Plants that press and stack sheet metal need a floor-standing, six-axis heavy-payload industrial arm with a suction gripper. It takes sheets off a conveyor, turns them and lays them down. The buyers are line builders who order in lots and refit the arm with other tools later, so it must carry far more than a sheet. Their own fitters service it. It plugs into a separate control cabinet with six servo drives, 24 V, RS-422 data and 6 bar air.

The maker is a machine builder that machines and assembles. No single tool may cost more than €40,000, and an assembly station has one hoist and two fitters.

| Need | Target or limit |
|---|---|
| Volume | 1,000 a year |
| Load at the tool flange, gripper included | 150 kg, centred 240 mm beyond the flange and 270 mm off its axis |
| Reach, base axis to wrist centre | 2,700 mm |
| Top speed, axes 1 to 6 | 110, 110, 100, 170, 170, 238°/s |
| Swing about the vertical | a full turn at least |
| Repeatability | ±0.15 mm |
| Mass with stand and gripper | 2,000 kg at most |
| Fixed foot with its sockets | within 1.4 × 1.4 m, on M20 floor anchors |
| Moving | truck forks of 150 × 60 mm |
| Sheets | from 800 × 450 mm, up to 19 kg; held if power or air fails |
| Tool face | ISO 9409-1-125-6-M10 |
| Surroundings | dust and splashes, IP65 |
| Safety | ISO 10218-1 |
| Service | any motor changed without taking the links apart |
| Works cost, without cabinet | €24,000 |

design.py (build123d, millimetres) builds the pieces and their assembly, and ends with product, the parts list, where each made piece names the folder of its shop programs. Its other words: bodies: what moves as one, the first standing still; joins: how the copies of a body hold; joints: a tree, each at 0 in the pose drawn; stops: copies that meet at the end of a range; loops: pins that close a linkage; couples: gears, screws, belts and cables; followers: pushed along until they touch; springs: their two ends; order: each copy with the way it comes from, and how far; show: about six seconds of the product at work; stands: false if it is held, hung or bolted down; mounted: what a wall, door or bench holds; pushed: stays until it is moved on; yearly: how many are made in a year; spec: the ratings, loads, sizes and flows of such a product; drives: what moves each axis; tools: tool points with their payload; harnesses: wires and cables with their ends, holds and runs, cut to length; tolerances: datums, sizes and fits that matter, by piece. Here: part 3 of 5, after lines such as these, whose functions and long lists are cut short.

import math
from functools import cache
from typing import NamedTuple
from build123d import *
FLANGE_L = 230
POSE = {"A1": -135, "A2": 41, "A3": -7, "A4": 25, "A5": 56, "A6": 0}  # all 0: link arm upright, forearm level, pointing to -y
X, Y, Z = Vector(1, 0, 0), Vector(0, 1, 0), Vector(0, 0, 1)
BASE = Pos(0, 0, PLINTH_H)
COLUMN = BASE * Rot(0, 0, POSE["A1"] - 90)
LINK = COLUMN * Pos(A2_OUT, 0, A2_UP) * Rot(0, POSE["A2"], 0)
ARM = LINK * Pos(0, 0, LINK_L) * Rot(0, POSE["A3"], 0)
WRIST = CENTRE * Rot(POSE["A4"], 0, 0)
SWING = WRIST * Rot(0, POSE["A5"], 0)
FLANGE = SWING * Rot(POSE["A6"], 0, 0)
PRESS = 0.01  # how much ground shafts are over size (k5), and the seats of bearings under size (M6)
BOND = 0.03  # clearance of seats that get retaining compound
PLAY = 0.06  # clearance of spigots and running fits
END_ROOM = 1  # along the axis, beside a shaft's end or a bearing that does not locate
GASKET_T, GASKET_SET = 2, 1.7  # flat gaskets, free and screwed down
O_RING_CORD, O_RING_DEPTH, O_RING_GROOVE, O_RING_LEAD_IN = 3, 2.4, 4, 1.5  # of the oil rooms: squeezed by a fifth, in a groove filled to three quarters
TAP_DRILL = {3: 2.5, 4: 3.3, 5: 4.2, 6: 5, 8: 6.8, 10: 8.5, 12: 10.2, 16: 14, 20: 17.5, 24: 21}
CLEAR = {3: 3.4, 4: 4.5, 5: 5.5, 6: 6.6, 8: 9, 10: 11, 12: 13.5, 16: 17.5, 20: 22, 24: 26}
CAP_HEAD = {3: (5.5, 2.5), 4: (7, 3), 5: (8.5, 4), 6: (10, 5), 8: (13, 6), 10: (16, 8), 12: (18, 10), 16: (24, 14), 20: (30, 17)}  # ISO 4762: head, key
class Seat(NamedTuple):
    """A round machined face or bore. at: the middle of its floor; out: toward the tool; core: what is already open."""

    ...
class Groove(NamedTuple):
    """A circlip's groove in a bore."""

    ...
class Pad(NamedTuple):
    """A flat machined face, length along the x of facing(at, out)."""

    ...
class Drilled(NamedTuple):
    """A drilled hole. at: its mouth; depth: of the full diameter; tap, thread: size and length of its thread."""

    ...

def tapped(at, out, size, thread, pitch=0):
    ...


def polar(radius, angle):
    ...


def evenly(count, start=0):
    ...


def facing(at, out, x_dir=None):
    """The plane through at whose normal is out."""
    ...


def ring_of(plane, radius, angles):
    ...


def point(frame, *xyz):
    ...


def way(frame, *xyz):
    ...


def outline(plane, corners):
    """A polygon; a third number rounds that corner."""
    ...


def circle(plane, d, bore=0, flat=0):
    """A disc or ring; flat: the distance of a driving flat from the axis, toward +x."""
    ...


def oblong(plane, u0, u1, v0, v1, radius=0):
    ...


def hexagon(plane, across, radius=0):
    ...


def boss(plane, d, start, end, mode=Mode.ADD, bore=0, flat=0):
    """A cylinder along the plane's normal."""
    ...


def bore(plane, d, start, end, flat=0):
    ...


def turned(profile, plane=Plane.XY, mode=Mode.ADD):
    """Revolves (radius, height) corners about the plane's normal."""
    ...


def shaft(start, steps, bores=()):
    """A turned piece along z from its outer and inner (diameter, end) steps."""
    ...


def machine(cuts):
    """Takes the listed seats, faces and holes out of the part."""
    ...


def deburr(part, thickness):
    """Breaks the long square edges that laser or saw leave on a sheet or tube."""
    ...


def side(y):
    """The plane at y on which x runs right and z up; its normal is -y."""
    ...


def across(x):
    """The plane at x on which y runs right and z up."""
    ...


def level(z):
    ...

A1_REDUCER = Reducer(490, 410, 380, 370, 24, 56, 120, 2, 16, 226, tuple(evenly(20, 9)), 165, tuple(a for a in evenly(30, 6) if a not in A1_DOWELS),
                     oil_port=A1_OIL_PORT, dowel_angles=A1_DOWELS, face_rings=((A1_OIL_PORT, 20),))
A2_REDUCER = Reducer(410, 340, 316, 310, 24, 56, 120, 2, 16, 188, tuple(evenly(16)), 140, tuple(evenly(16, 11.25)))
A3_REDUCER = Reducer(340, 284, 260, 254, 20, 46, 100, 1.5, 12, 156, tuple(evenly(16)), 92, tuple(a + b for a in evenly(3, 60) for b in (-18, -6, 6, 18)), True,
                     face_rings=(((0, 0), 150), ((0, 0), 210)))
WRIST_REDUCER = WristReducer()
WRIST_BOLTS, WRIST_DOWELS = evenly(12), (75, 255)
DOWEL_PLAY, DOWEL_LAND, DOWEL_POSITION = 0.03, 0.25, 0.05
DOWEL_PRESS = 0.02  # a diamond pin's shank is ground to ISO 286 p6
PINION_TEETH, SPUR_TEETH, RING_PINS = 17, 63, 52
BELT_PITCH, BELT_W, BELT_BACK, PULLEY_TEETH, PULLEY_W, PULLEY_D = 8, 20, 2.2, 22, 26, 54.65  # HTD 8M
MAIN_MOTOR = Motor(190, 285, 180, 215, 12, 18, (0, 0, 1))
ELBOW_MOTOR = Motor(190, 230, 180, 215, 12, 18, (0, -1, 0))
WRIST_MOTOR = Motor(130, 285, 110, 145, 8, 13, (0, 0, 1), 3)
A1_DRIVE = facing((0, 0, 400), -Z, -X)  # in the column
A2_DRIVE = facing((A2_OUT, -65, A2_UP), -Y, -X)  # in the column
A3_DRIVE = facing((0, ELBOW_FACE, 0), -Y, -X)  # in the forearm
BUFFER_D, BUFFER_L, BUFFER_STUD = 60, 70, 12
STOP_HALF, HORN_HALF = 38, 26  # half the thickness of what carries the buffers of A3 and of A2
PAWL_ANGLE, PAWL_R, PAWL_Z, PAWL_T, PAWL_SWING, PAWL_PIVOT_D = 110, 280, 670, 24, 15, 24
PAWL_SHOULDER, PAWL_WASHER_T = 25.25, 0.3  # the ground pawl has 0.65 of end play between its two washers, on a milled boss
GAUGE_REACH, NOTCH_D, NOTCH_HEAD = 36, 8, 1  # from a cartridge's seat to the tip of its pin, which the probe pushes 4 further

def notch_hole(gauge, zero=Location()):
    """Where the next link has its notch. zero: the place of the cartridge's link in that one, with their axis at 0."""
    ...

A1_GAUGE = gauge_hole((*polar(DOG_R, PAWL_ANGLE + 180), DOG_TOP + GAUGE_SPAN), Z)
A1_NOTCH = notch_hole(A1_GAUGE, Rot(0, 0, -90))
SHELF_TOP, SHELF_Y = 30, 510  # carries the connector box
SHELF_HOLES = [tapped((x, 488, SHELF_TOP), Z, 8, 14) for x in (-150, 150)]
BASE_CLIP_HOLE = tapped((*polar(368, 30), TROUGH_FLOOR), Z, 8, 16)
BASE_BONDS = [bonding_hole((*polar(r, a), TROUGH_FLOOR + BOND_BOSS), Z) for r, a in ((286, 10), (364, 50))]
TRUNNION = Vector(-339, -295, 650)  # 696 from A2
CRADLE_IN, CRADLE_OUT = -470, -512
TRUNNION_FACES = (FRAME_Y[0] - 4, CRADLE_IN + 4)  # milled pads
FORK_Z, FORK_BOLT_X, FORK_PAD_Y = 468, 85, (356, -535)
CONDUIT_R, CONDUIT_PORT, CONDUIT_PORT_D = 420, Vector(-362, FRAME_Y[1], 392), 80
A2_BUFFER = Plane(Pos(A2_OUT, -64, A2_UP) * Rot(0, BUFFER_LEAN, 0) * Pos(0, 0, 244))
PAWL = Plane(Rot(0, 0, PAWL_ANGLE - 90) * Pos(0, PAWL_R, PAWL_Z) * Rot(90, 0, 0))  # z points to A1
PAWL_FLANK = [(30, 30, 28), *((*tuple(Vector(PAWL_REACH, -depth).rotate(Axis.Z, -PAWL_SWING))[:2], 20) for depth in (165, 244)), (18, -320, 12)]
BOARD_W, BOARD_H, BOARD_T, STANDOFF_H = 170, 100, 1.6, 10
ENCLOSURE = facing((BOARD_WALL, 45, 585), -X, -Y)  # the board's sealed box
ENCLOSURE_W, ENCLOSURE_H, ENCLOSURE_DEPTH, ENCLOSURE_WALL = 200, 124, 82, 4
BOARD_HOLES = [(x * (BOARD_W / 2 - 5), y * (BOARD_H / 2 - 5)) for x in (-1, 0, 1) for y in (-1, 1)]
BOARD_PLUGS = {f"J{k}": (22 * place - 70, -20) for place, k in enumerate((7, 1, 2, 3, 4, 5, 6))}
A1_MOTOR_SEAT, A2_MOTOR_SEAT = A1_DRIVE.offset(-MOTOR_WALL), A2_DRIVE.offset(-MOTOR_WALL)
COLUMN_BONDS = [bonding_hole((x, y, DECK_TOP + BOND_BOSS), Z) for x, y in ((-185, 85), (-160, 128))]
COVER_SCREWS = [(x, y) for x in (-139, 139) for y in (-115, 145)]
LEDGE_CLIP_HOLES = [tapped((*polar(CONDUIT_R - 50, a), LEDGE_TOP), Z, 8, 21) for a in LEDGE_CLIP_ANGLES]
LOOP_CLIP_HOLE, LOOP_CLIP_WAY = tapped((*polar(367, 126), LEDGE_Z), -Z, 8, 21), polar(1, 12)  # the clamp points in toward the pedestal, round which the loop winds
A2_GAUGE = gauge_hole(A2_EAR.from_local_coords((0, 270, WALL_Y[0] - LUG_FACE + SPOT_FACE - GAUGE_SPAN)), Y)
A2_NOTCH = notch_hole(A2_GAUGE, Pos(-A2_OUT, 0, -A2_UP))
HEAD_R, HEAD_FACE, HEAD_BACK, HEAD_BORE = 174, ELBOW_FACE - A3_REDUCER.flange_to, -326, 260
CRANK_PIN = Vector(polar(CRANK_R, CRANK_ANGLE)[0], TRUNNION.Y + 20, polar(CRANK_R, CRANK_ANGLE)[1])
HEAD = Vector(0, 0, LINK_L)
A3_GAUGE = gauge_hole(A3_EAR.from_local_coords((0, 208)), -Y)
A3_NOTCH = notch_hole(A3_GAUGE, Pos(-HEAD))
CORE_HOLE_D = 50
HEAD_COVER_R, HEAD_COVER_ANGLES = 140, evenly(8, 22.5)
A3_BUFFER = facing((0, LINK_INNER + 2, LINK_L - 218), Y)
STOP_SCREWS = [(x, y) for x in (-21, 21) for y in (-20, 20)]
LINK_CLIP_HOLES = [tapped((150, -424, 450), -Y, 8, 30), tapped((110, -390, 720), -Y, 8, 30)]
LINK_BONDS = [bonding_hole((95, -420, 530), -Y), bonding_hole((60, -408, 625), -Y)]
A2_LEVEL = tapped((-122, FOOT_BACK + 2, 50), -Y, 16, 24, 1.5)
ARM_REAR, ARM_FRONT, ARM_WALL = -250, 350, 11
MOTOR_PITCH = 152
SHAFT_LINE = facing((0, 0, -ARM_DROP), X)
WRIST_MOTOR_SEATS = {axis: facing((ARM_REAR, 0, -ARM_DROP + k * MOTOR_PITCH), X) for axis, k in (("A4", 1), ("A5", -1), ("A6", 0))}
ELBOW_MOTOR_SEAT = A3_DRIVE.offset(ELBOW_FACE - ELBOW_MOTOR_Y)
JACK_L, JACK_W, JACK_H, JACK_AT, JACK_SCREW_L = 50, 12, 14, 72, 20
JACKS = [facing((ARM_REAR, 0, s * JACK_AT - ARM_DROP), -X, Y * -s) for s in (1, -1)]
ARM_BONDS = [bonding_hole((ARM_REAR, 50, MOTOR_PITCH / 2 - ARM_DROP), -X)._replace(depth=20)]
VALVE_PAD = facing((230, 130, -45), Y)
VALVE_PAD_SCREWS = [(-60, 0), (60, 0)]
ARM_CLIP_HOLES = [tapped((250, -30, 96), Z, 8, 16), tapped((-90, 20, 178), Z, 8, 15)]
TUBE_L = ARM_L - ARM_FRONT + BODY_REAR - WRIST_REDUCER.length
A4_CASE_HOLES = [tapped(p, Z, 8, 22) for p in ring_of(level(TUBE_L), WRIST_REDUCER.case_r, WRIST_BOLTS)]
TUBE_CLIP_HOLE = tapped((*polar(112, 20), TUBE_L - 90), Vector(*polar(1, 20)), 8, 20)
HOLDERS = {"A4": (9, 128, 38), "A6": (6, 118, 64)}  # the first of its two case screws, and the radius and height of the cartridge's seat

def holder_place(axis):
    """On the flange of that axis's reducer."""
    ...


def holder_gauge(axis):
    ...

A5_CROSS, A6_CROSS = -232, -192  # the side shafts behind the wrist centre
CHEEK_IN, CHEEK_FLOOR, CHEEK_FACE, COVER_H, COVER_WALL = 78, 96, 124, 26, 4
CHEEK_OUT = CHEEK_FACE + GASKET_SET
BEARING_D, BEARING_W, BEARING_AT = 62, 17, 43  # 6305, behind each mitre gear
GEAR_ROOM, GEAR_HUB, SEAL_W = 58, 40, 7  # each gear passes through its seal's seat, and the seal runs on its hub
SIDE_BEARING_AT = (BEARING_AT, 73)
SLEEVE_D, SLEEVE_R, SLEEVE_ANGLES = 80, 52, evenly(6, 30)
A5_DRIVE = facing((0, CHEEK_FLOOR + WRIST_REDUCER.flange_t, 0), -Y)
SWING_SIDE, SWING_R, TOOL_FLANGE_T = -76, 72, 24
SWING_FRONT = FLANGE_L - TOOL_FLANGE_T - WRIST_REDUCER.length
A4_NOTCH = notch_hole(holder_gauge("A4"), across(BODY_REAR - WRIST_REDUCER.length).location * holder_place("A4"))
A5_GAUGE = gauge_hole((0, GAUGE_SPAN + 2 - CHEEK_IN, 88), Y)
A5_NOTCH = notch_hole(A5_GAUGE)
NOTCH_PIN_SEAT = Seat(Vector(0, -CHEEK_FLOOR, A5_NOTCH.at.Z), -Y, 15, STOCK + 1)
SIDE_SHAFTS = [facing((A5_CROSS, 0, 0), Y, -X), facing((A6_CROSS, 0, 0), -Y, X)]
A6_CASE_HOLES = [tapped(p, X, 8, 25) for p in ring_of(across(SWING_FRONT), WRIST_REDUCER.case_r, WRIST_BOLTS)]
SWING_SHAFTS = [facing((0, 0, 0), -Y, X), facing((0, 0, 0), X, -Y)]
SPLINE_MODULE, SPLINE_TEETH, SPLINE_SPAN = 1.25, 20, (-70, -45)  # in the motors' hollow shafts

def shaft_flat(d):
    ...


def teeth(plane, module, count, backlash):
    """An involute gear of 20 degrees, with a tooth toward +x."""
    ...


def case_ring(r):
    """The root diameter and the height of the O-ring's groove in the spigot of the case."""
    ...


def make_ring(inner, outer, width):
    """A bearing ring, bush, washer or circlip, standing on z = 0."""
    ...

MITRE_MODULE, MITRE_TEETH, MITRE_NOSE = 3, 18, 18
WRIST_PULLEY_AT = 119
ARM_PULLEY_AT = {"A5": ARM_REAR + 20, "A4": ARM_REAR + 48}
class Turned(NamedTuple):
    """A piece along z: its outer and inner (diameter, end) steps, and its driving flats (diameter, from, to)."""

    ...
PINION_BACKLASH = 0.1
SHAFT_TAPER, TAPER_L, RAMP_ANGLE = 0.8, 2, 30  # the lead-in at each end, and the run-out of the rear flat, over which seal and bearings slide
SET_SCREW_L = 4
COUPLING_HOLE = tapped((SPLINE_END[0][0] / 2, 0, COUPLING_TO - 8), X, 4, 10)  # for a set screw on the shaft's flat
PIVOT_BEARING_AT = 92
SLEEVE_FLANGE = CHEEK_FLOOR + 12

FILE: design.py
# The sleeve slides into the swing bearing, which is already in its housing, so no force goes through the balls. Its shoulders stand clear of both its bearings:
# the A5 reducer locates the swing housing, and the gear's bearing the pivot shaft
PIVOT_SLEEVE = Turned(-SWING_SIDE - 10, [(SLEEVE_D - BOND, END_ROOM - SWING_SIDE), (SLEEVE_D + 4 - PLAY, CHEEK_FLOOR), (120, SLEEVE_FLANGE)],
                      [(47 - PRESS, PIVOT_BEARING_AT + 12 + END_ROOM), (42, SLEEVE_FLANGE)])
PIVOT_SLEEVE_CUTS = [Drilled(p, Z, CLEAR[6], 13) for p in ring_of(level(SLEEVE_FLANGE), SLEEVE_R, SLEEVE_ANGLES)]

# The tool face is ISO 9409-1-125-6-M10
TOOL_R, TOOL_REGISTER, TOOL_ANGLES, TOOL_BOLT_SEAT = 62.5, 80, evenly(6, 30), 12
TOOL_FLANGE = Turned(-3, [(146, TOOL_FLANGE_T - 18), (160, TOOL_FLANGE_T)], [(WRIST_REDUCER.carrier, 0), (0, TOOL_FLANGE_T - 8), (TOOL_REGISTER, TOOL_FLANGE_T)])
TOOL_HOLES = [tapped(p, Z, 10, 16) for p in ring_of(level(TOOL_FLANGE_T), TOOL_R, TOOL_ANGLES)]
TOOL_DOWEL_HOLE = Drilled(Vector(TOOL_R, 0, TOOL_FLANGE_T), Z, 10, 12, reamed=True)
TOOL_FLANGE_BOLTS = ring_of(level(TOOL_BOLT_SEAT), WRIST_REDUCER.carrier_r, [a + 15 for a in WRIST_BOLTS])
A6_NOTCH = notch_hole(holder_gauge("A6"), Pos(0, 0, -WRIST_REDUCER.length) * holder_place("A6"))
TOOL_FLANGE_CUTS = [
    *(Seat(p, Z, 14, TOOL_FLANGE_T - TOOL_BOLT_SEAT) for p in TOOL_FLANGE_BOLTS), *(Drilled(p, Z, CLEAR[8], TOOL_BOLT_SEAT) for p in TOOL_FLANGE_BOLTS),
    *TOOL_HOLES, TOOL_DOWEL_HOLE, A6_NOTCH,
]


def make_turned(piece, cuts=()):
    with BuildPart() as part:
        shaft(piece.start, piece.steps, piece.bores)
        for d, start, end in piece.flats:
            extrude(oblong(level(start), shaft_flat(d), d, -d, d), end - start, mode=Mode.SUBTRACT)
        if cuts:
            machine(cuts)
    return part.part


def spans(start, steps):
    """Diameter, start and end of each step."""
    starts = [start, *(end for _, end in steps)]
    return [(d, begin, end) for (d, end), begin in zip(steps, starts)]


def tapered_ends(steps, taper, run):
    """The (radius, height) line of a long shaft or its bore, whose ends draw in by that much."""
    (first, start), *middle, (last, end) = [(d / 2, z) for d, *heights in spans(0, steps) for z in heights]
    return [(first - taper, start), (first, start + run), *middle, (last, end - run), (last - taper, end)]


def make_long_shaft(piece):
    """Ground bar or tube with a lead-in at both ends, inside and outside."""
    (d, _, rear_end), (_, front_start, length) = piece.flats
    with BuildPart() as part:
        inside = tapered_ends(piece.bores, -SHAFT_TAPER, SHAFT_TAPER) if piece.bores else [(0, 0), (0, length)]
        turned(tapered_ends(piece.steps, SHAFT_TAPER, TAPER_L) + inside[::-1], Plane.XY.rotated((0, 0, 180)))
        run, rise = polar(6, RAMP_ANGLE)
        extrude(outline(Plane.XZ, [(shaft_flat(d), 0), (shaft_flat(d), rear_end), (shaft_flat(d) + rise, rear_end + run), (shaft_flat(d) + rise, 0)]), d, both=True, mode=Mode.SUBTRACT)
        extrude(oblong(level(front_start), shaft_flat(d), d, -d, d), length - front_start, mode=Mode.SUBTRACT)
    return part.part


def hob(module, count, start, end):
    extrude(circle(level(start), 60) - teeth(level(start), module, count, PINION_BACKLASH), end - start, dir=Z, mode=Mode.SUBTRACT)


def make_pinion(blank, module):
    with BuildPart() as pinion:
        shaft(blank.start, blank.steps)
        hob(SPLINE_MODULE, SPLINE_TEETH, *SPLINE_SPAN)
        hob(module, PINION_TEETH, blank.steps[-2][1], blank.steps[-1][1])
    return pinion.part


def make_splined(piece, cuts=()):
    with BuildPart() as part:
        add(make_turned(piece, cuts))
        hob(SPLINE_MODULE, SPLINE_TEETH, piece.start, piece.steps[0][1])
    return part.part


# ---------------------------------------------------------------- counterbalance; z runs from the trunnions toward the link arm
BARREL_AF, BARREL_HEAD_AF, BARREL_CORNER, BARREL_BORE = 268, 284, 45, 218
BARREL_REAR, BARREL_SEAM, BARREL_FRONT = -153, 30, 410
BARREL_HEAD_D, BARREL_RIB_W = 292, 30
END_PLATE_AF, END_PLATE_T, FRONT_PLATE_T, GUIDE_SPIGOT = 288, 12, 19, 58
BARREL_SCREWS = [polar(122, a) for a in (45, 135, 225, 315)]
# Housing, barrel and front plate meet on machined faces with a dowel and a diamond pin each, and the rod's guide is screwed into a bored seat:
# the rod lies within 0.15 of the trunnions' middle.
BARREL_DOWELS, BARREL_DOWEL_D, BARREL_DOWEL_L = [polar(128, a) for a in (90, 270)], 10, 24
GUIDE_SCREWS = [polar(36, a) for a in evenly(6)]
ROD_L, EYE_R, EYE_NECK, EYE_W, PISTON_T = 529, 52, 82, 40, 20


class Spring(NamedTuple):
    """One of the nested springs. step: the height of the seat that centres it at each end."""

    outside: float
    wire: float
    coils: float
    free: float
    hand: str
    step: float


# Together 83 N/mm: 17 kN with the link arm upright, 34 kN and 800 MPa with it level, which they bear peened and pre-set
SPRINGS = {"Outer spring": Spring(210, 22, 9, 720, "right", 0), "Middle spring": Spring(157, 17, 12, 690, "left", 4), "Inner spring": Spring(114, 13, 16, 665, "right", 8)}
SPRING_STEPS = [(spring.outside - 2 * spring.wire - 2, spring.step + 4) for spring in SPRINGS.values()]
ROD_LINE = point(COLUMN.inverse() * LINK, CRANK_PIN.X, TRUNNION.Y, CRANK_PIN.Z) - TRUNNION
BARREL = COLUMN * facing(TRUNNION, ROD_LINE, Y).location
ROD_EYE = BARREL * Pos(0, 0, ROD_LINE.length)
PISTON_FACE = ROD_EYE * Pos(0, 0, -EYE_NECK - ROD_L)
SPRING_FITTED = BARREL_FRONT - ROD_LINE.length + EYE_NECK + ROD_L

ROD_END = ROD_L + 32
ROD = Turned(-48, [(24, -6), (19, 0), (39.92, ROD_L), (19, ROD_L + 6), (24, ROD_END)])  # 40 f7 with its chrome
ROD_THREADS = [(-48, -6), (ROD_END, ROD_L + 6)]
# The rod runs in two bushes, so the piston stays 5 mm clear of the barrel; their long housing keeps the inner spring straight
PISTON = Turned(-PISTON_T, [(BARREL_BORE - 10, 0), *SPRING_STEPS], [(24.2, 0), (42, SPRING_STEPS[-1][1])])
GUIDE_D, GUIDE_L, GUIDE_END, ROD_BUSH_L, WIPER_D = 85, 220, FRONT_PLATE_T - 4, 40, 50
ROD_BUSHES_AT = (-GUIDE_L, GUIDE_END - SEAL_W - ROD_BUSH_L)
ROD_GUIDE = Turned(-GUIDE_L, [(GUIDE_D, 0), (GUIDE_SPIGOT - BOND, GUIDE_END)], [(44, ROD_BUSH_L - GUIDE_L), (42, ROD_BUSHES_AT[1]), (44, GUIDE_END - SEAL_W), (WIPER_D, GUIDE_END)])
GUIDE_HOLES = [tapped((x, y, 0), Z, 6, 14) for x, y in GUIDE_SCREWS]
SPRING_SEAT = Turned(0, SPRING_STEPS[:2], [(GUIDE_D + 1, SPRING_STEPS[1][1])])
PIN_D, JOURNAL_D = 40.05, 39.96  # pressed into 40 H7; f7 in the bushes
BUSH_BORE, BUSH_D = 40.04, 44.04  # pressed into 44 H7, they close to 40
EYE_BEARING_D, EYE_BEARING_W, EYE_RACE_D = 80, 28, 50
EYE_CIRCLIP_D, EYE_CIRCLIP_T = 83.5, 2.5  # DIN 472 80 x 2.5
EYE_SPACER_T, PIN_SCREW_SEAT = (EYE_W - EYE_BEARING_W) / 2, 1
CRANK_PIN_SHAPE = Turned(-92, [(40 + 2 * PRESS, 0), (EYE_RACE_D - 1, 12)])
CRANK_PIN_CUTS = [Seat(Z * PIN_SCREW_SEAT, Z, 18, 11), Drilled(Z * PIN_SCREW_SEAT, Z, CLEAR[10], 95)]
TRUNNION_HALF, TRUNNION_PLAY = BARREL_HEAD_AF / 2 - 2, 0.2  # to the housing's milled faces

TRUNNION_FLOAT = 4  # the rod's eye locates the barrel sideways: as the cradle gives under the springs, the barrel slides outward on its pins
COLLAR_T, SPACER_T = (abs(y - TRUNNION.Y) - TRUNNION_HALF - room for y, room in zip(TRUNNION_FACES, (TRUNNION_PLAY, TRUNNION_FLOAT)))
# The spacer is a set collar behind the cradle's eye. Its screw, fitted with thread lock, stands in a groove of the pivot pin and keeps it from working out
SPACER_SCREW, SPACER_SCREW_L, SPACER_SCREW_AT, PIN_GROOVE_D, PIN_GROOVE_W = 8, 8, 16, 36, 12
PIVOT_SEAT_FROM = CRADLE_OUT - TRUNNION_FACES[1]
PIN_GROOVE = [PIVOT_SEAT_FROM - SPACER_SCREW_AT + s * PIN_GROOVE_W / 2 for s in (-1, 1)]
PIVOT_PIN = Turned(-104, [(JOURNAL_D, PIN_GROOVE[0]), (PIN_GROOVE_D, PIN_GROOVE[1]), (JOURNAL_D, PIVOT_SEAT_FROM), (PIN_D, 0), (54, 8)])
TRUNNION_PIN = Turned(-44, [(PIN_D, 0), (54, COLLAR_T), (JOURNAL_D, 34)])
TRUNNION_SPACER = Turned(0, [(54, SPACER_T)], [(40.2, SPACER_T)])
SPACER_HOLE = tapped((0, TRUNNION_SPACER.steps[0][0] / 2, SPACER_T - SPACER_SCREW_AT), Y, SPACER_SCREW, 11)


def barrel_dowel_holes(z, out):
    return [Drilled(Vector(x, y, z), out, BARREL_DOWEL_D, BARREL_DOWEL_L / 2 + 1, reamed=True) for x, y in BARREL_DOWELS]


BARREL_ENDS = [(BARREL_SEAM, -Z), (BARREL_FRONT, Z)]
BARREL_HOLES = [tapped((x, y, z), out, 12, 30) for z, out in BARREL_ENDS for x, y in BARREL_SCREWS]
BARREL_DOWEL_HOLES = [hole for z, out in BARREL_ENDS for hole in barrel_dowel_holes(z, out)]
BARREL_CUTS = BARREL_HOLES + BARREL_DOWEL_HOLES
FRONT_PLATE_CUTS = [
    Seat(Z * (FRONT_PLATE_T + 1), -Z, GUIDE_SPIGOT, FRONT_PLATE_T + 1, GUIDE_SPIGOT - 4, lead_in=FRONT_PLATE_T + 1), *barrel_dowel_holes(0, -Z),
    *(Drilled(Vector(x, y, FRONT_PLATE_T), Z, CLEAR[6], FRONT_PLATE_T + 1) for x, y in GUIDE_SCREWS),
]
BARREL_HEAD_CUTS = [
    *(Seat(X * s * (TRUNNION_HALF - 34), X * s, 44, 34, lead_in=34) for s in (1, -1)),
    *(Pad(X * s * TRUNNION_HALF, X * s, 160, 66, 3) for s in (1, -1)),
    *(Drilled(Vector(x, y, BARREL_SEAM), Z, CLEAR[12], BARREL_SEAM - BARREL_REAR) for x, y in BARREL_SCREWS),
    *barrel_dowel_holes(BARREL_SEAM, Z),
]
EYE_CUTS = [
    Seat(X * -EYE_BEARING_W / 2, X, EYE_BEARING_D - PRESS, EYE_W - EYE_SPACER_T, lead_in=EYE_W - EYE_SPACER_T), Seat(X * (1 - EYE_BEARING_W / 2), -X, EYE_BEARING_D - 8, EYE_SPACER_T + 1),
    Groove(X * EYE_BEARING_W / 2, X, EYE_CIRCLIP_D, EYE_CIRCLIP_T + 0.15), Drilled(Vector(0, 0, -EYE_NECK), -Z, TAP_DRILL[24], 48, 24, 38),
]
EYE_OUTLINE = [(-20, -EYE_NECK), (20, -EYE_NECK), (EYE_R, -26, 40), (EYE_R, EYE_R, EYE_R - 1), (-EYE_R, EYE_R, EYE_R - 1), (-EYE_R, -26, 40)]


def barrel_outline(z, across_flats):
    """A rounded hexagon. The trunnion housing's is relieved to a round body with a rib at each corner."""
    with BuildSketch(level(z)) as section:
        add(hexagon(Plane.XY.rotated((0, 0, 30)), across_flats, BARREL_CORNER))
        if across_flats == BARREL_HEAD_AF:
            with BuildSketch(mode=Mode.INTERSECT) as ribbed:
                Circle(BARREL_HEAD_D / 2)
                for angle in evenly(3, 30):
                    Rectangle(2 * across_flats, BARREL_RIB_W, rotation=angle)
                fillet([corner for corner in ribbed.vertices() if Vector(corner).length < BARREL_HEAD_D / 2 + 1 and abs(corner.Y) > 1], 5)
    return section.sketch


def make_barrel(across_flats, start, end, cuts):
    """A length of the six-sided profile."""
    with BuildPart() as barrel:
        extrude(barrel_outline(start, across_flats), end - start)
        bore(Plane.XY, BARREL_BORE, start, end)
        machine(cuts)
    return barrel.part


def make_barrel_plate(across_flats, thickness, cuts=()):
    with BuildPart() as plate:
        extrude(barrel_outline(0, across_flats), thickness)
        deburr(plate.part, thickness)
        with Locations(*BARREL_SCREWS):
            Hole(CLEAR[12] / 2)
        if cuts:
            machine(cuts)
    return plate.part


def make_rod_eye():
    with BuildPart() as eye:
        extrude(outline(Plane.YZ, EYE_OUTLINE), EYE_W / 2, both=True)
        machine(EYE_CUTS)
    return eye.part


def make_spring(name):
    spring = SPRINGS[name]
    return make_ring(spring.outside - 2 * spring.wire, spring.outside, SPRING_FITTED - 2 * spring.step)


# ---------------------------------------------------------------- covers, fork pockets and stops
COVER_SPAN, COVER_FLANGE = (-149, 149, -172, 166), 5
COVER_GRIP, COVER_SEAT_D = 4, 13  # each screw seats on a spot face
COVER_SEATS = [Seat(Vector(x, y, COVER_GRIP), Z, COVER_SEAT_D, COVER_FLANGE - COVER_GRIP) for x, y in COVER_SCREWS]
JUNCTION_COVER_CUTS = [*COVER_SEATS, *(Drilled(seat.at, Z, CLEAR[6], COVER_FLANGE) for seat in COVER_SEATS)]


def cover_dome(wall):
    """The faceted hood of the junction cover, less that wall."""
    facets = [((0, -40, 50), (0, 0.16, 1)), ((0, -40, 50), (0, -0.2, 1)), ((128, 0, 0), (1, 0, 0.08)), ((-128, 0, 0), (-1, 0, 0.08)),
              ((0, 160, 0), (0, 1, 0.3)), ((0, -166, 0), (0, -1, 0.3)), ((124, -36, 49), (0.22, 0.23, 1))]
    with BuildPart() as dome:
        extrude(oblong(level(-wall), -200, 200, -200, 200), 80)
        for at, out in facets:
            split(bisect_by=facing(at, out).offset(-wall), keep=Keep.BOTTOM)
    return dome.part


@cache
def cast_junction_cover():
    with BuildPart() as cover:
        extrude(oblong(Plane.XY, *COVER_SPAN, 10), COVER_FLANGE, taper=3)
        add(cover_dome(0))
        add(cover_dome(COVER_WALL), mode=Mode.SUBTRACT)
    return cover.part


def make_junction_cover():
    with BuildPart() as cover:
        add(cast_junction_cover())
        machine(JUNCTION_COVER_CUTS)
    return cover.part


def make_junction_gasket():
    with BuildPart() as gasket:
        extrude(oblong(Plane.XY, *COVER_SPAN, 10), GASKET_T)
        extrude(oblong(Plane.XY, -130, 130, -154, 152, 14), GASKET_T, mode=Mode.SUBTRACT)
        with Locations(*COVER_SCREWS):
            Hole(CLEAR[6] / 2)
    return gasket.part


HEAD_COVER_T, O_RING_ROOT = 8, HEAD_BORE - 2 * O_RING_DEPTH
HEAD_COVER = Turned(-11, [(HEAD_BORE - 0.1, -8), (O_RING_ROOT, -4), (HEAD_BORE - 0.1, 0), (294, HEAD_COVER_T)])
A3_PORTS = [tapped(p, Z, 16, 22, 1.5) for p in ring_of(level(HEAD_COVER_T), 115, (-90, 30))]  # with the link arm upright: the drain, and the filler at the oil's level
HEAD_COVER_CUTS = [*(Drilled(p, Z, CLEAR[6], HEAD_COVER_T + 1) for p in ring_of(level(HEAD_COVER_T), HEAD_COVER_R, HEAD_COVER_ANGLES)), *A3_PORTS]

FORK_L, FORK_W, FORK_H, FORK_WALL, FORK_CORNER = 480, 180, 100, 5, 12
BRACKET_W, BRACKET_T, BRACKET_SPAN, BRACKET_WINGS = 400, 15, (-40, 44), (70, 165)
FORKS = [COLUMN * Pos(0, y, FORK_Z) * Rot(0, 0, 0 if y > 0 else 180) for y in FORK_PAD_Y]


def channel(plane, width, legs, t, radius):
    """The section of a sheet bent to a U whose back lies on v = 0."""
    half = width / 2
    return outline(plane, [(-half, legs), (-half, 0, radius + t), (half, 0, radius + t), (half, legs), (half - t, legs), (half - t, t, radius), (t - half, t, radius), (t - half, legs)])


def make_fork_pocket():
    with BuildPart() as pocket:
        with BuildSketch(Plane.YZ):
            RectangleRounded(FORK_W, FORK_H, FORK_CORNER)
            RectangleRounded(FORK_W - 2 * FORK_WALL, FORK_H - 2 * FORK_WALL, FORK_CORNER - FORK_WALL, mode=Mode.SUBTRACT)
        extrude(amount=FORK_L / 2, both=True)
        deburr(pocket.part, FORK_WALL)
    return pocket.part


BRACKET_BEND = 34


def make_fork_bracket():
    (low, high), (short, long) = BRACKET_SPAN, BRACKET_WINGS
    with BuildPart() as bracket:
        extrude(channel(level(low), BRACKET_W, long, BRACKET_T, BRACKET_BEND), high - low)
        extrude(outline(Plane.YZ, [(short, low), (long, low), (long, high)]), BRACKET_W, both=True, mode=Mode.SUBTRACT)
        with Locations(Plane.XZ), Locations((-FORK_BOLT_X, 0), (FORK_BOLT_X, 0)):
            Hole(CLEAR[20] / 2)
        deburr(bracket.part, BRACKET_T)
    return bracket.part


STOP_H, STOP_SINK = 64, 17
STOP_GRIP = STOP_H - STOP_SINK
ELBOW_BUFFER_HOLES = [tapped((s * STOP_HALF, 0, STOP_H / 2), X * s, BUFFER_STUD, 16) for s in (1, -1)]
STOP_CUTS = [*ELBOW_BUFFER_HOLES, *(cut for x, y in STOP_SCREWS for cut in (Seat(Vector(x, y, STOP_GRIP), Z, 26, STOP_SINK), Drilled(Vector(x, y, STOP_GRIP), Z, CLEAR[16], STOP_GRIP)))]
PAWL_EYE = Drilled(Z * PAWL_T, Z, PAWL_PIVOT_D, PAWL_T + 2, reamed=True)


def make_stop_block():
    with BuildPart() as block:
        extrude(oblong(Plane.XY, -STOP_HALF, STOP_HALF, -STOP_HALF, STOP_HALF), STOP_H)
        machine(STOP_CUTS)
    return block.part


def make_stop_pawl():
    """A hit bends it with 540 MPa at most, half of what its plate yields at."""
    with BuildPart() as pawl:
        extrude(outline(Plane.XY, PAWL_FLANK + [(-x, y, radius) for x, y, radius in PAWL_FLANK[::-1]]), PAWL_T)
        machine([PAWL_EYE])
    return pawl.part


def make_pawl_pivot():
    """A shoulder screw; its shoulder stands on z = 0."""
    with BuildPart() as screw:
        shaft(-27, [(20, 0), (PAWL_PIVOT_D - PLAY, PAWL_SHOULDER), (36, PAWL_SHOULDER + 16)])
        extrude(hexagon(level(PAWL_SHOULDER + 16), 12), -9, mode=Mode.SUBTRACT)
    return screw.part


def make_buffer(d, length, stud_d):
    """Polyurethane, or a folding steel tube in a jacket of it, between two steel plates."""
    with BuildPart() as buffer:
        turned([(0, -12), (stud_d / 2, -12), (stud_d / 2, 0), (d / 2, 0), (d / 2, 3), (d / 2 - 1, 4), (d / 2 - 1, length - 4), (d / 2, length - 3), (d / 2, length), (0, length)])
    return buffer.part


def make_gauge_cartridge():
    """The probe pushes its sprung pin on to the next link, and finds the axis's zero where the pin drops into the notch. Its slotted cap is on."""
    with BuildPart() as cartridge:
        shaft(6 - GAUGE_REACH, [(10, -12), (12, 0), (20, 5), (26, 14)])
        turned([(0, -GAUGE_REACH), (0.3, -GAUGE_REACH), (2, 3 - GAUGE_REACH), (2, 7 - GAUGE_REACH), (0, 7 - GAUGE_REACH)])
        extrude(oblong(level(12), -14, 14, -1, 1), 2, mode=Mode.SUBTRACT)
    return cartridge.part


NOTCH_COLLAR = NOTCH_PIN_SEAT.at.Y - A5_NOTCH.at.Y
NOTCH_PLUG = Turned(-7, [(NOTCH_D - BOND, 0), (NOTCH_D + 3, NOTCH_HEAD)])
NOTCH_PIN = Turned(NOTCH_COLLAR - 3, [(NOTCH_D + 3, NOTCH_COLLAR), (NOTCH_D - BOND, NOTCH_HEAD)])


def make_gauge_notch(blank):
    """A hardened plug whose V runs along x. It is turned square to the pin's path before its retaining compound sets."""
    with BuildPart() as notch:
        shaft(blank.start, blank.steps)
        extrude(outline(Plane.YZ, [(-2, NOTCH_HEAD + 0.5), (0, NOTCH_HEAD - 1.5), (2, NOTCH_HEAD + 0.5)]), NOTCH_D, both=True, mode=Mode.SUBTRACT)
    return notch.part


# ---------------------------------------------------------------- the resolver board's enclosure
LID_HOLES = [tapped((x * (ENCLOSURE_W / 2 - 7), y * (ENCLOSURE_H / 2 - 7), ENCLOSURE_DEPTH), Z, 4, 12) for x in (-1, 1) for y in (-1, 1)]
GLAND_HOLES = {ref: tapped((x + 4, -ENCLOSURE_H / 2, 68), -Y, 12, ENCLOSURE_WALL, 1.5) for ref, (x, _) in BOARD_PLUGS.items()}
SIGNAL_CABLE_D = 6


def make_enclosure():
    half_w, half_h, t = ENCLOSURE_W / 2, ENCLOSURE_H / 2, ENCLOSURE_WALL
    with BuildPart() as box:
        extrude(oblong(Plane.XY, -half_w, half_w, -half_h, half_h, 6), ENCLOSURE_DEPTH)
        with BuildSketch(level(t)):
            Rectangle(ENCLOSURE_W - 2 * t, ENCLOSURE_H - 2 * t)
            with Locations(*((hole.at.X, hole.at.Y) for hole in LID_HOLES)):
                Circle(6, mode=Mode.SUBTRACT)
        extrude(amount=ENCLOSURE_DEPTH, mode=Mode.SUBTRACT)
        with Locations(*BOARD_HOLES):
            Hole(CLEAR[3] / 2)
        machine([*LID_HOLES, *GLAND_HOLES.values()])
    return box.part


def make_enclosure_lid():
    # Its cord gasket lies in a groove
    with BuildPart() as lid:
        extrude(oblong(Plane.XY, -ENCLOSURE_W / 2, ENCLOSURE_W / 2, -ENCLOSURE_H / 2, ENCLOSURE_H / 2, 6), ENCLOSURE_WALL)
        with Locations(*((hole.at.X, hole.at.Y) for hole in LID_HOLES)):
            Hole(CLEAR[4] / 2)
    return lid.part


# ---------------------------------------------------------------- connector box behind the base
BOX = BASE * Pos(0, 640, SHELF_TOP)  # the lower edge of its outer face
BOX_W, BOX_H, BOX_DEPTH, BOX_T, BOX_TAB, BOX_TAB_SPAN = 420, 206, 168, 4, 34, (30, 190)
BOX_BEND, BOX_FOOT_W, HOOD_T, HOOD_TOP = 4, BOX_W - 24, 2, BOX_H + 5
HOOD_SIDE = [(0, 0), (-165, 0), (-165, 26), (-236, 26), (-280, BOX_H - 10), (-280, HOOD_TOP), (0, HOOD_TOP)]
HOOD_ARC = 414  # round the shroud
BOX_SCREWS, HOOD_HOLE = [(-22, 50), (-22, 170)], 4.8
EARTH_STUD = facing((-140, 0, 50), Y)  # for the 16 mm2 earth lead from the cabinet
POWER_SOCKET, DATA_SOCKET, AIR_SOCKET = (facing((x, 0, z), Y) for x, z in ((-20, 84), (130, 130), (90, 46)))
BLIND_PORT = facing((66, 0, 102), Y)
SPARE_PORTS = [tapped((x, 0, z), Y, 20, 8, 1.5) for x, z in ((42, 46), (42, 158), (90, 158))]
POWER_CUTOUT, POWER_SCREWS = (36, 112), [(x, y) for x in (-16, 16) for y in (-65, 65)]  # size 24 B
POWER_HOLES = [tapped(POWER_SOCKET.from_local_coords(p), Y, 4, 6) for p in POWER_SCREWS]
BOX_SIDE_HOLES = [tapped((s * BOX_W / 2, y, z), X * s, 4, 6) for s in (1, -1) for y, z in BOX_SCREWS]
BOX_CUTS = [*POWER_HOLES, *BOX_SIDE_HOLES, *SPARE_PORTS, Drilled(EARTH_STUD.origin, Y, CLEAR[8], BOX_T + 1), *(tapped(plane.origin, Y, 20, 8, 1.5) for plane in (DATA_SOCKET, AIR_SOCKET))]
BOX_FEET = [(h.at.X, h.at.Y - BOX.position.Y) for h in SHELF_HOLES]


def make_connector_plate():
    t = BOX_T
    with BuildPart() as plate:
        extrude(outline(Plane.YZ, [(-BOX_DEPTH, 0), (0, 0, BOX_BEND + t), (0, BOX_H), (-t, BOX_H), (-t, t, BOX_BEND), (-BOX_DEPTH, t)]), BOX_FOOT_W / 2, both=True)
        extrude(channel(level(BOX_TAB_SPAN[0]).rotated((0, 0, 180)), BOX_W, BOX_TAB, t, BOX_BEND), BOX_TAB_SPAN[1] - BOX_TAB_SPAN[0])
        with BuildSketch(POWER_SOCKET):
            RectangleRounded(*POWER_CUTOUT, 3)
        extrude(amount=-t, mode=Mode.SUBTRACT)
        bore(BLIND_PORT, CORE_HOLE_D, -t, 0)
        with Locations(*BOX_FEET):
            Hole(CLEAR[8] / 2)
        deburr(plate.part, t)
        machine(BOX_CUTS)
    return plate.part


def make_connector_hood():
    with BuildPart() as cover:
        extrude(channel(facing((0, 0, HOOD_TOP), -Y, -X), BOX_W + 2 * HOOD_T, HOOD_TOP, HOOD_T, HOOD_T), 300)
        extrude(outline(Plane.YZ, HOOD_SIDE), BOX_W, both=True, mode=Mode.INTERSECT)
        bore(facing((0, -BOX.position.Y, 0), Z), 2 * HOOD_ARC, HOOD_TOP - HOOD_T, HOOD_TOP)
        with Locations(Plane.YZ), Locations(*BOX_SCREWS):
            Hole(HOOD_HOLE / 2)
        deburr(cover.part, HOOD_T)
    return cover.part


def make_power_socket():
    """A rectangular bulkhead housing with its locking bow."""
    with BuildPart() as socket:
        extrude(oblong(Plane.XY, -22, 22, -71, 71, 5), 4)
        extrude(oblong(Plane.XY, -21, 21, -60, 60, 5), 29)
        extrude(oblong(Plane.XY, -17, 17, -54, 54, 3), -16)
        extrude(oblong(level(14), -17, 17, -56, 56, 3), 20, mode=Mode.SUBTRACT)
        extrude(channel(facing((-48, 0, 12), Z, -Y), 110, 28, 5, 5), 10)
        with Locations(*POWER_SCREWS):
            Hole(CLEAR[4] / 2)
    return socket.part


def make_fitting(thread, length, across_flats, nose, height, passage):
    """A screw-in socket or hose fitting; its hexagon seats on z = 0."""
    with BuildPart() as fitting:
        shaft(-length, [(thread, 0), (nose, height)])
        extrude(hexagon(Plane.XY, across_flats), 6)
        if passage:
            Hole(passage / 2)
    return fitting.part


def make_resolver_board():
    with BuildPart() as board:
        extrude(oblong(Plane.XY, -BOARD_W / 2, BOARD_W / 2, -BOARD_H / 2, BOARD_H / 2), BOARD_T)
        with Locations(*BOARD_HOLES):
            Hole(1.6)
    return board.part


# ---------------------------------------------------------------- valve unit and suction gripper
VALVE_PLATE, VALVE_PLATE_T = (-95, 100, -135, 85), 5
VALVE_AT, VALVE_SCREWS, VALVE_FOOT = (0, -72), [(-70, 0), (70, 0)], 7
VALVE_PLATE_HOLES = [tapped((VALVE_AT[0] + x, VALVE_AT[1] + y, VALVE_PLATE_T), Z, 5, 8) for x, y in VALVE_SCREWS]
VALVES = ARM * VALVE_PAD.location * Pos(*VALVE_AT, VALVE_PLATE_T)
G14, G14_PITCH = 13.16, 1.337
ADAPTER_D, ADAPTER_T = 160, 12
RAIL_W, RAIL_H, RAIL_CORNER, RAIL_BORE = 40, 30, 2, 8.5  # the rails' bores carry the vacuum
BEAM_L, CROSS_L, CROSS_AT, CUP_AT = 700, 380, (-310, 0, 310), (-160, 160)
RAIL_SCREWS, BEAM_SCREWS = [(-13, -13), (13, 13)], [(x, y) for x in (-40, 40) for y in (-13, 13)]
STEM_L = 45
PORT_RING, PORT_CORD, PORT_GLAND = 10, 2, 1.5  # an O-ring seals each face that the vacuum crosses: its bore and cord, and the depth of its recess
UNION_D, UNION_T, UNION_ARM_T = 204, 30, 5  # a rotary union takes the vacuum across A6
TOOL = FLANGE * across(FLANGE_L).location
UNION_SCREW = 2  # of the A6 reducer's; it holds the torque arm
UNION = SWING * across(FLANGE_L).location * Rot(0, 0, WRIST_BOLTS[UNION_SCREW])
ADAPTER = TOOL * Pos(0, 0, UNION_T)
BEAM = ADAPTER * Pos(0, 0, ADAPTER_T)
CROSS_RAILS = [BEAM * Pos(x, 0, RAIL_H) * Rot(0, 0, 90) for x in CROSS_AT]


def port_recess(z, out):
    return Seat(Z * z - out * PORT_GLAND, out, PORT_RING + 2 * PORT_CORD, PORT_GLAND)


ADAPTER_CUTS = [port_recess(ADAPTER_T, Z), *(tapped((x, y, ADAPTER_T), Z, 6, ADAPTER_T + 2) for x, y in BEAM_SCREWS), *(Drilled(p, Z, CLEAR[10], ADAPTER_T) for p in ring_of(level(ADAPTER_T), TOOL_R, TOOL_ANGLES)),
                Drilled(Vector(TOOL_R, 0, ADAPTER_T), Z, 10, ADAPTER_T + 2, reamed=True), Drilled(Z * ADAPTER_T, Z, RAIL_BORE, ADAPTER_T)]
UNION_PORT = Drilled(Vector(UNION_D / 2 + 4, 0, UNION_T / 2), X, 11.8, 22, G14, 11, pitch=G14_PITCH)


def rail_ends(length):
    return [Drilled(Vector(s * length / 2, 0, RAIL_H / 2), X * s, RAIL_BORE, 18, 10, 13) for s in (1, -1)]


BEAM_CUTS = [
    *rail_ends(BEAM_L), Drilled(Vector(0, 0, 0), -Z, 8, 14), *(Drilled(Vector(x, y, RAIL_H), Z, CLEAR[6], RAIL_H) for x, y in BEAM_SCREWS),
    *(Drilled(Vector(x, 0, RAIL_H), Z, 6, 14) for x in CROSS_AT), *(tapped((at - y, x, RAIL_H), Z, 6, 17) for at in CROSS_AT for x, y in RAIL_SCREWS),
]
CUP_HOLES = [Drilled(Vector(x, 0, RAIL_H), Z, 11.8, 16, G14, 11, pitch=G14_PITCH) for x in CUP_AT]
CROSS_CUTS = [port_recess(0, -Z), *rail_ends(CROSS_L), *CUP_HOLES, Drilled(Vector(0, 0, 0), -Z, 6, 14), *(Drilled(Vector(x, y, RAIL_H), Z, CLEAR[6], RAIL_H) for x, y in RAIL_SCREWS)]


def make_valve_plate():
    with BuildPart() as plate:
        extrude(oblong(Plane.XY, *VALVE_PLATE, 10), VALVE_PLATE_T)
        with Locations(*VALVE_PAD_SCREWS):
            Hole(CLEAR[8] / 2)
        machine(VALVE_PLATE_HOLES)
    return plate.part


def make_valve_unit():
    """A manifold with four valves, and the vacuum ejector with its switch. The ejector sucks without current, and a non-return valve keeps the vacuum without air."""
    with BuildPart() as unit:
        extrude(oblong(Plane.XY, -80, 80, -55, 55, 4), VALVE_FOOT)
        extrude(oblong(Plane.XY, -62, 62, -55, 55, 3), 40)
        with Locations((-15, 0, 53)), GridLocations(22, 0, 4, 1):
            Box(19, 100, 26)
        boss(facing((45, 0, 50), Y), 26, -60, 60)
        extrude(oblong(level(58), 35, 55, -15, 15, 2), 18)
        with Locations(*VALVE_SCREWS):
            Hole(CLEAR[5] / 2)
    return unit.part


def make_union_rotor():
    with BuildPart() as rotor:
        shaft(-6, [(80 - PLAY, 0), (ADAPTER_D + 8, 3.9), (ADAPTER_D - PLAY, UNION_T - 3.9), (ADAPTER_D + 8, UNION_T)])
        with Locations(*(polar(TOOL_R, a) for a in TOOL_ANGLES)):
            Hole(CLEAR[10] / 2)
        with Locations((TOOL_R, 0)):
            Hole(5)
        bore(facing(Z * UNION_T / 2, -X), RAIL_BORE + 0.5, -8, ADAPTER_D)
        bore(Plane.XY, RAIL_BORE, UNION_T / 2, UNION_T)
        machine([port_recess(UNION_T, Z)])
    return rotor.part


def make_union_ring():
    """The standing ring with its port, and the torque arm that goes under a screw of the A6 reducer."""
    inner, outer, foot = ADAPTER_D / 2, UNION_D / 2, SWING_FRONT + WRIST_REDUCER.flange_t - FLANGE_L
    with BuildPart() as ring:
        turned([(inner, 4), (outer, 4), (outer, UNION_T - 4), (inner, UNION_T - 4), (inner, UNION_T - 10), (inner + 8, UNION_T - 10), (inner + 8, 10), (inner, 10)])
        extrude(outline(side(12), [(inner, foot), (outer - 3, foot), (outer - 3, 4), (outer + 4, 4), (outer + 4, UNION_T - 4), (outer - 7, UNION_T - 4), (outer - 7, foot + UNION_ARM_T), (inner, foot + UNION_ARM_T)]), 24)
        machine([UNION_PORT, Drilled(Vector(WRIST_REDUCER.case_r, 0, foot), -Z, CLEAR[8], UNION_ARM_T)])
    return ring.part


def make_adapter():
    with BuildPart() as adapter:
        boss(Plane.XY, ADAPTER_D, 0, ADAPTER_T)
        machine(ADAPTER_CUTS)
    return adapter.part


def make_rail(length, cuts):
    with BuildPart() as rail:
        with BuildSketch(Plane.YZ), Locations((0, RAIL_H / 2)):
            RectangleRounded(RAIL_W, RAIL_H, RAIL_CORNER)
            Circle(RAIL_BORE / 2, mode=Mode.SUBTRACT)
        extrude(amount=length / 2, both=True)
        machine(cuts)
    return rail.part


def make_suction_cup():
    with BuildPart() as cup:
        turned([(7, -8), (11, -8), (12, 2), (40, 12), (40, 13.5), (10, 6), (3, 6), (3, 0), (7, 0)])
    return cup.part


# ---------------------------------------------------------------- standard parts
def make_cap_screw(size, length):
    """ISO 4762."""
    head, key = CAP_HEAD[size]
    with BuildPart() as screw:
        turned([(0, -length), (size / 2 - 0.5, -length), (size / 2, 0.5 - length), (size / 2, 0), (head / 2, 0), (head / 2, 0.9 * size), (head / 2 - 0.1 * size, size), (0, size)])
        extrude(hexagon(level(size), key), -0.55 * size, mode=Mode.SUBTRACT)
    return screw.part


def make_set_screw(size, length):
    """ISO 4026."""
    tip = {4: 2.5, 6: 4, 8: 5.5}[size]
    with BuildPart() as screw:
        turned([(0, -length), (tip / 2, -length), (size / 2, (size - tip) / 2 - length), (size / 2, 0), (0, 0)])
        extrude(hexagon(Plane.XY, size / 2), -0.375 * size, mode=Mode.SUBTRACT)
    return screw.part


def make_foot_bolt():
    """ISO 4017 M24 x 70."""
    with BuildPart() as bolt:
        extrude(hexagon(Plane.XY, 36), 15)
        turned([(0, 0), (21, 0), (21, 13), (17.5, 15), (0, 15)], mode=Mode.INTERSECT)
        boss(Plane.XY, 24, -70, 0)
    return bolt.part


def make_nut(size, across_flats, height):
    with BuildPart() as nut:
        extrude(hexagon(Plane.XY, across_flats), height)
        Hole(size / 2)
    return nut.part


def make_diamond_pin(d, length, shank=None, play=DOWEL_PLAY):
    """Its round shank, as a rule half its length, is pressed in below z = 0. The head bears on two lands, and is relieved along x."""
    shank = shank or length / 2
    head, land = (d - play) / 2, DOWEL_LAND * d / 2
    shoulder = math.sqrt(head**2 - land**2)
    with BuildPart() as pin:
        shaft(-shank, [(d + DOWEL_PRESS, 0), (2 * head, length - shank)])
        for s in (1, -1):
            relief = [(land, d), (land, shoulder), (land + shoulder / math.sqrt(3), 0), (land, -shoulder), (land, -d), (d, -d), (d, d)]
            extrude(outline(Plane.XY, [(s * x, y) for x, y in relief]), length - shank, mode=Mode.SUBTRACT)
    return pin.part


def make_standoff():
    with BuildPart() as standoff:
        extrude(hexagon(Plane.XY, 5.5), STANDOFF_H)
        boss(Plane.XY, 3, -10, 0)
        bore(Plane.XY, 3, 3, STANDOFF_H)
    return standoff.part


def make_oil_plug():
    """DIN 908 M16 x 1.5."""
    with BuildPart() as plug:
        shaft(-12, [(16, 0), (21, 3)])
        extrude(hexagon(level(3), 8), -7, mode=Mode.SUBTRACT)
    return plug.part


def make_taper_plug():
    """DIN 906 M16 x 1.5, which seals in its thread."""
    with BuildPart() as plug:
        shaft(-10, [(16, 0)])
        extrude(hexagon(Plane.XY, 8), -5, mode=Mode.SUBTRACT)
    return plug.part


def make_thread_plug(thread_d, head):
    """A slotted plastic blanking plug."""
    with BuildPart() as plug:
        shaft(-8, [(thread_d, 0), (head, 4)])
        extrude(oblong(level(2), -6, 6, -1, 1), 2, mode=Mode.SUBTRACT)
    return plug.part


def make_port_grommet():
    with BuildPart() as grommet:
        shaft(-24, [(CONDUIT_PORT_D + 0.6, 0), (CONDUIT_PORT_D + 16, 3)], [(CONDUIT_PORT_D - 4, 3)])
    return grommet.part


def make_core_plug():
    with BuildPart() as plug:
        shaft(-9, [(CORE_HOLE_D + 0.8, 0), (CORE_HOLE_D + 6, 2)], [(CORE_HOLE_D - 4, 0), (0, 2)])
    return plug.part


def make_o_ring(inner, cord):
    with BuildPart() as ring:
        Torus((inner + cord) / 2, cord / 2)
    return ring.part


# ---------------------------------------------------------------- where the copies stand
def on(frame, holes, grip=0):
    """The places of screws in these holes, through that much in between."""
    return [frame * facing(hole.at + hole.out * grip, hole.out).location for hole in holes]


def up(frame, *heights):
    return [frame * Pos(0, 0, z) for z in heights]


A1_UNIT, A2_UNIT, A3_UNIT = COLUMN * A1_DRIVE.location, COLUMN * A2_DRIVE.location, ARM * A3_DRIVE.location
CASE_RINGS = [unit * Pos(0, 0, case_ring(r)[1]) for unit, r in ((A1_UNIT, A1_REDUCER), (A2_UNIT, A2_REDUCER), (A3_UNIT, A3_REDUCER))]
FACE_RINGS = [(unit * Pos(*centre, O_RING_DEPTH / 2), d) for unit, r in ((A1_UNIT, A1_REDUCER), (A3_UNIT, A3_REDUCER)) for centre, d in r.face_rings]
MAIN_MOTORS = [COLUMN * A1_MOTOR_SEAT.location, COLUMN * A2_MOTOR_SEAT.location]
A3_MOTOR = ARM * ELBOW_MOTOR_SEAT.location
WRIST_MOTORS = [ARM * seat.location for seat in WRIST_MOTOR_SEATS.values()]
JACK_BLOCKS = [ARM * jack.location for jack in JACKS]
JACK_SCREWS = [block * facing((0, MOTOR_PITCH - WRIST_MOTOR.square / 2 - JACK_AT - JACK_SCREW_L, JACK_H / 2), -Y).location for block in JACK_BLOCKS]
SHAFTS = ARM * SHAFT_LINE.location
TUBE = SHAFTS * Pos(0, 0, ARM_FRONT)
ROLLED = SHAFTS * Rot(0, 0, POSE["A4"])  # the inner shafts turn with the wrist body
WRIST_ROTORS = [*WRIST_MOTORS[:2], ROLLED * Pos(0, 0, ARM_REAR)]
A4_UNIT, A4_OUTPUT = TUBE * Pos(0, 0, TUBE_L), ROLLED * Pos(0, 0, ARM_FRONT + TUBE_L)
A5_UNIT, A5_OUTPUT = WRIST * A5_DRIVE.location, SWING * A5_DRIVE.location * Rot(0, 0, 15)
A6_UNIT, A6_OUTPUT = SWING * SWING_SHAFTS[1].offset(SWING_FRONT).location, FLANGE * across(SWING_FRONT).location * Rot(0, 0, 15)
HALF_TOOTH = Rot(0, 0, 180 / MITRE_TEETH)
A5_SIDE, A6_SIDE = (WRIST * plane.location * HALF_TOOTH for plane in SIDE_SHAFTS)
A5_PIVOT, A6_PIVOT, A6_AXIS = WRIST * facing((0, 0, 0), Y).location, SWING * SWING_SHAFTS[0].location * HALF_TOOTH, SWING * SWING_SHAFTS[1].location
A5_MITRE, A6_MITRE = WRIST * facing((A5_CROSS, 0, 0), -X).location, WRIST * facing((A6_CROSS, 0, 0), X).location
SLEEVE = WRIST * facing((0, 0, 0), -Y).location
TUBE_PULLEY = SHAFTS * Pos(0, 0, ARM_PULLEY_AT["A4"])
PULLEYS = [*up(ROLLED, ARM_PULLEY_AT["A5"]), *up(A5_SIDE, WRIST_PULLEY_AT), *up(A6_SIDE, WRIST_PULLEY_AT)]
# Each belt slides on over one pulley without flanges
PLAIN_PULLEYS = [*up(A5_PIVOT, WRIST_PULLEY_AT), *up(A6_PIVOT, WRIST_PULLEY_AT), *up(WRIST_MOTORS[0], ARM_PULLEY_AT["A4"] - ARM_REAR), *up(WRIST_MOTORS[1], ARM_PULLEY_AT["A5"] - ARM_REAR)]
SET_SCREWS = [hub * facing((shaft_flat(d) + SET_SCREW_L, 0, z), X).location for hub, d, z in (
    *((pulley, 25, PULLEY_W / 2) for pulley in PLAIN_PULLEYS[2:] + PULLEYS + PLAIN_PULLEYS[:2]), (TUBE_PULLEY, 40, PULLEY_W / 2), (WRIST_ROTORS[2], 12, COUPLING_HOLE.at.Z))]
MITRE_GEARS = [A5_MITRE, A5_SIDE, A6_SIDE, A6_PIVOT, A6_AXIS]
MITRE_BEARINGS = [*up(A5_MITRE, BEARING_AT), *up(A5_SIDE, *SIDE_BEARING_AT), *up(A6_SIDE, *SIDE_BEARING_AT), *up(A6_PIVOT, BEARING_AT), *up(A6_AXIS, BEARING_AT)]
CIRCLIPS = [MITRE_BEARINGS[k] * Pos(0, 0, BEARING_W) for k in (2, 4, 5, 6)]
WRIST_COVERS = [WRIST * facing((0, s * CHEEK_OUT, 0), Y * s).location for s in (1, -1)]
TOOL_FLANGE_AT = TOOL * Pos(0, 0, -TOOL_FLANGE_T)
HEAD_COVER_AT = LINK * facing(HEAD + Y * HEAD_BACK, -Y).location
A2_STOP, A3_STOP = COLUMN * A2_BUFFER.location, LINK * A3_BUFFER.location
CUPS = [place for rail in CROSS_RAILS for place in on(rail, CUP_HOLES)]

CRANK_PIN_AT = LINK * facing(CRANK_PIN - Y * (EYE_W - EYE_SPACER_T), -Y).location
EYE_BEARING_AT = ROD_EYE * across(-EYE_BEARING_W / 2).location
TRUNNION_AT = [COLUMN * facing((TRUNNION.X, y, TRUNNION.Z), -Y).location for y in (TRUNNION_FACES[0], TRUNNION_FACES[1] + SPACER_T, CRADLE_OUT)]
SPACER_SCREW_PLACE = TRUNNION_AT[1] * facing((0, PIN_GROOVE_D / 2 + SPACER_SCREW_L, SPACER_HOLE.at.Z), Y).location
PAWL_AT, ENCLOSURE_AT = COLUMN * PAWL.location, COLUMN * ENCLOSURE.location
GLANDS = on(ENCLOSURE_AT, GLAND_HOLES.values())
A4_HOLDER, A6_HOLDER = A4_UNIT * holder_place("A4"), SWING * across(SWING_FRONT).location * holder_place("A6")
GAUGES = [*on(COLUMN, [A1_GAUGE, A2_GAUGE]), *on(LINK, [A3_GAUGE]), *on(A4_HOLDER, [holder_gauge("A4")]), *on(SWING, [A5_GAUGE]), *on(A6_HOLDER, [holder_gauge("A6")])]
# Each notch lies across the way that its cartridge travels
*NOTCHES, NOTCH_PIN_AT = [frame * facing(hole.at, hole.out, hole.out.cross(axis.cross(hole.at))).location for frame, hole, axis in (
    (BASE, A1_NOTCH, Z), (LINK, A2_NOTCH, Y), (ARM, A3_NOTCH, Y), (WRIST, A4_NOTCH, X), (TOOL_FLANGE_AT, A6_NOTCH, Z), (WRIST, A5_NOTCH, Y))]
A4_PLAIN_HOLES = [hole for k, hole in enumerate(A4_CASE_HOLES) if k - HOLDERS["A4"][0] not in (0, 1)]
A6_PLAIN_HOLES = [hole for k, hole in enumerate(A6_CASE_HOLES) if k - HOLDERS["A6"][0] not in (0, 1) and k != UNION_SCREW]
OIL_PLUGS, PLUG_RING_T = on(LINK, [A2_LEVEL]) + on(HEAD_COVER_AT, A3_PORTS), 1.5
BONDS = [*on(BASE, BASE_BONDS), *on(COLUMN, COLUMN_BONDS), *on(LINK, LINK_BONDS), *on(ARM, ARM_BONDS)]
BOND_WASHER_T = 1.6

# ---------------------------------------------------------------- wiring
CLIP_W, CLIP_T, CLIP_REACH = 24, 3, 15


def clip_eye(name):
    radius = CLIPS[name][0] / 2
    return facing((0, radius + CLIP_REACH, radius + CLIP_T + 1), X)


def make_clip(name):
    """A cushioned clamp for a bundle along x. Its screw goes through the origin."""
    d = CLIPS[name][0]
    with BuildPart() as clip:
        extrude(oblong(Plane.XY, -CLIP_W / 2, CLIP_W / 2, -10, d / 2 + CLIP_REACH), CLIP_T)
        Hole(CLEAR[8] / 2)
        boss(clip_eye(name), d + 2 * CLIP_T, -CLIP_W / 2, CLIP_W / 2, bore=d)
    return clip.part


def clip_at(frame, hole, along):
    return frame * facing(hole.at, hole.out, along).location


CLIPS = {
    "Loop clamp": (38, [clip_at(BASE, BASE_CLIP_HOLE, Z.cross(BASE_CLIP_HOLE.at)), clip_at(COLUMN, LOOP_CLIP_HOLE, LOOP_CLIP_WAY)]),
    "Ledge clamp": (70, [clip_at(COLUMN, hole, hole.at.cross(Z)) for hole in LEDGE_CLIP_HOLES]),
    "Conduit clamp": (50, [*(clip_at(LINK, hole, Z) for hole in LINK_CLIP_HOLES), *(clip_at(ARM, hole, along) for hole, along in zip(ARM_CLIP_HOLES, (-Y, X)))]),
    "Hose clamp": (35, [clip_at(TUBE, TUBE_CLIP_HOLE, -Z)]),
}
ALL_CLIPS = [(f"{name}-{k}", place) for name, (_, places) in CLIPS.items() for k, place in enumerate(places, 1)]


def clamped(name, k):
    eye = CLIPS[name][1][k - 1] * clip_eye(name).location
    return {"by": f"{name}-{k}", "at": point(eye), "along": way(eye, *Z)}


def breakout(frame, at, along):
    return {"at": point(frame, *at), "along": way(frame, *along).normalized()}


def led(frame, *points):
    return [point(frame, *p) for p in points]


def end(copy, by, frame, at, out, **more):
    return {"on": copy, "by": by, "at": point(frame, *at), "out": way(frame, *out), **more}


# Each axis: its motor's sockets, the number of the first, the motor and its place, its cores in mm2, and its amps
MOTORS = {
    1: ("Main motor socket", 1, MAIN_MOTOR, MAIN_MOTORS[0], 4, 14), 2: ("Main motor socket", 3, MAIN_MOTOR, MAIN_MOTORS[1], 4, 14), 3: ("Elbow motor socket", 1, ELBOW_MOTOR, A3_MOTOR, 4, 12),
    **{4 + k: ("Wrist motor socket", 2 * k + 1, WRIST_MOTOR, place, 1.5, 7) for k, place in enumerate(WRIST_MOTORS)},
}
PAIRS = ("white", "brown", "green", "yellow", "grey", "pink", "blue", "red")
VALVE_NETS = ("VALVE1", "VALVE2", "VALVE3", "VALVE4", "VALVE 0V", "SWITCH 24V", "VACUUM OK")
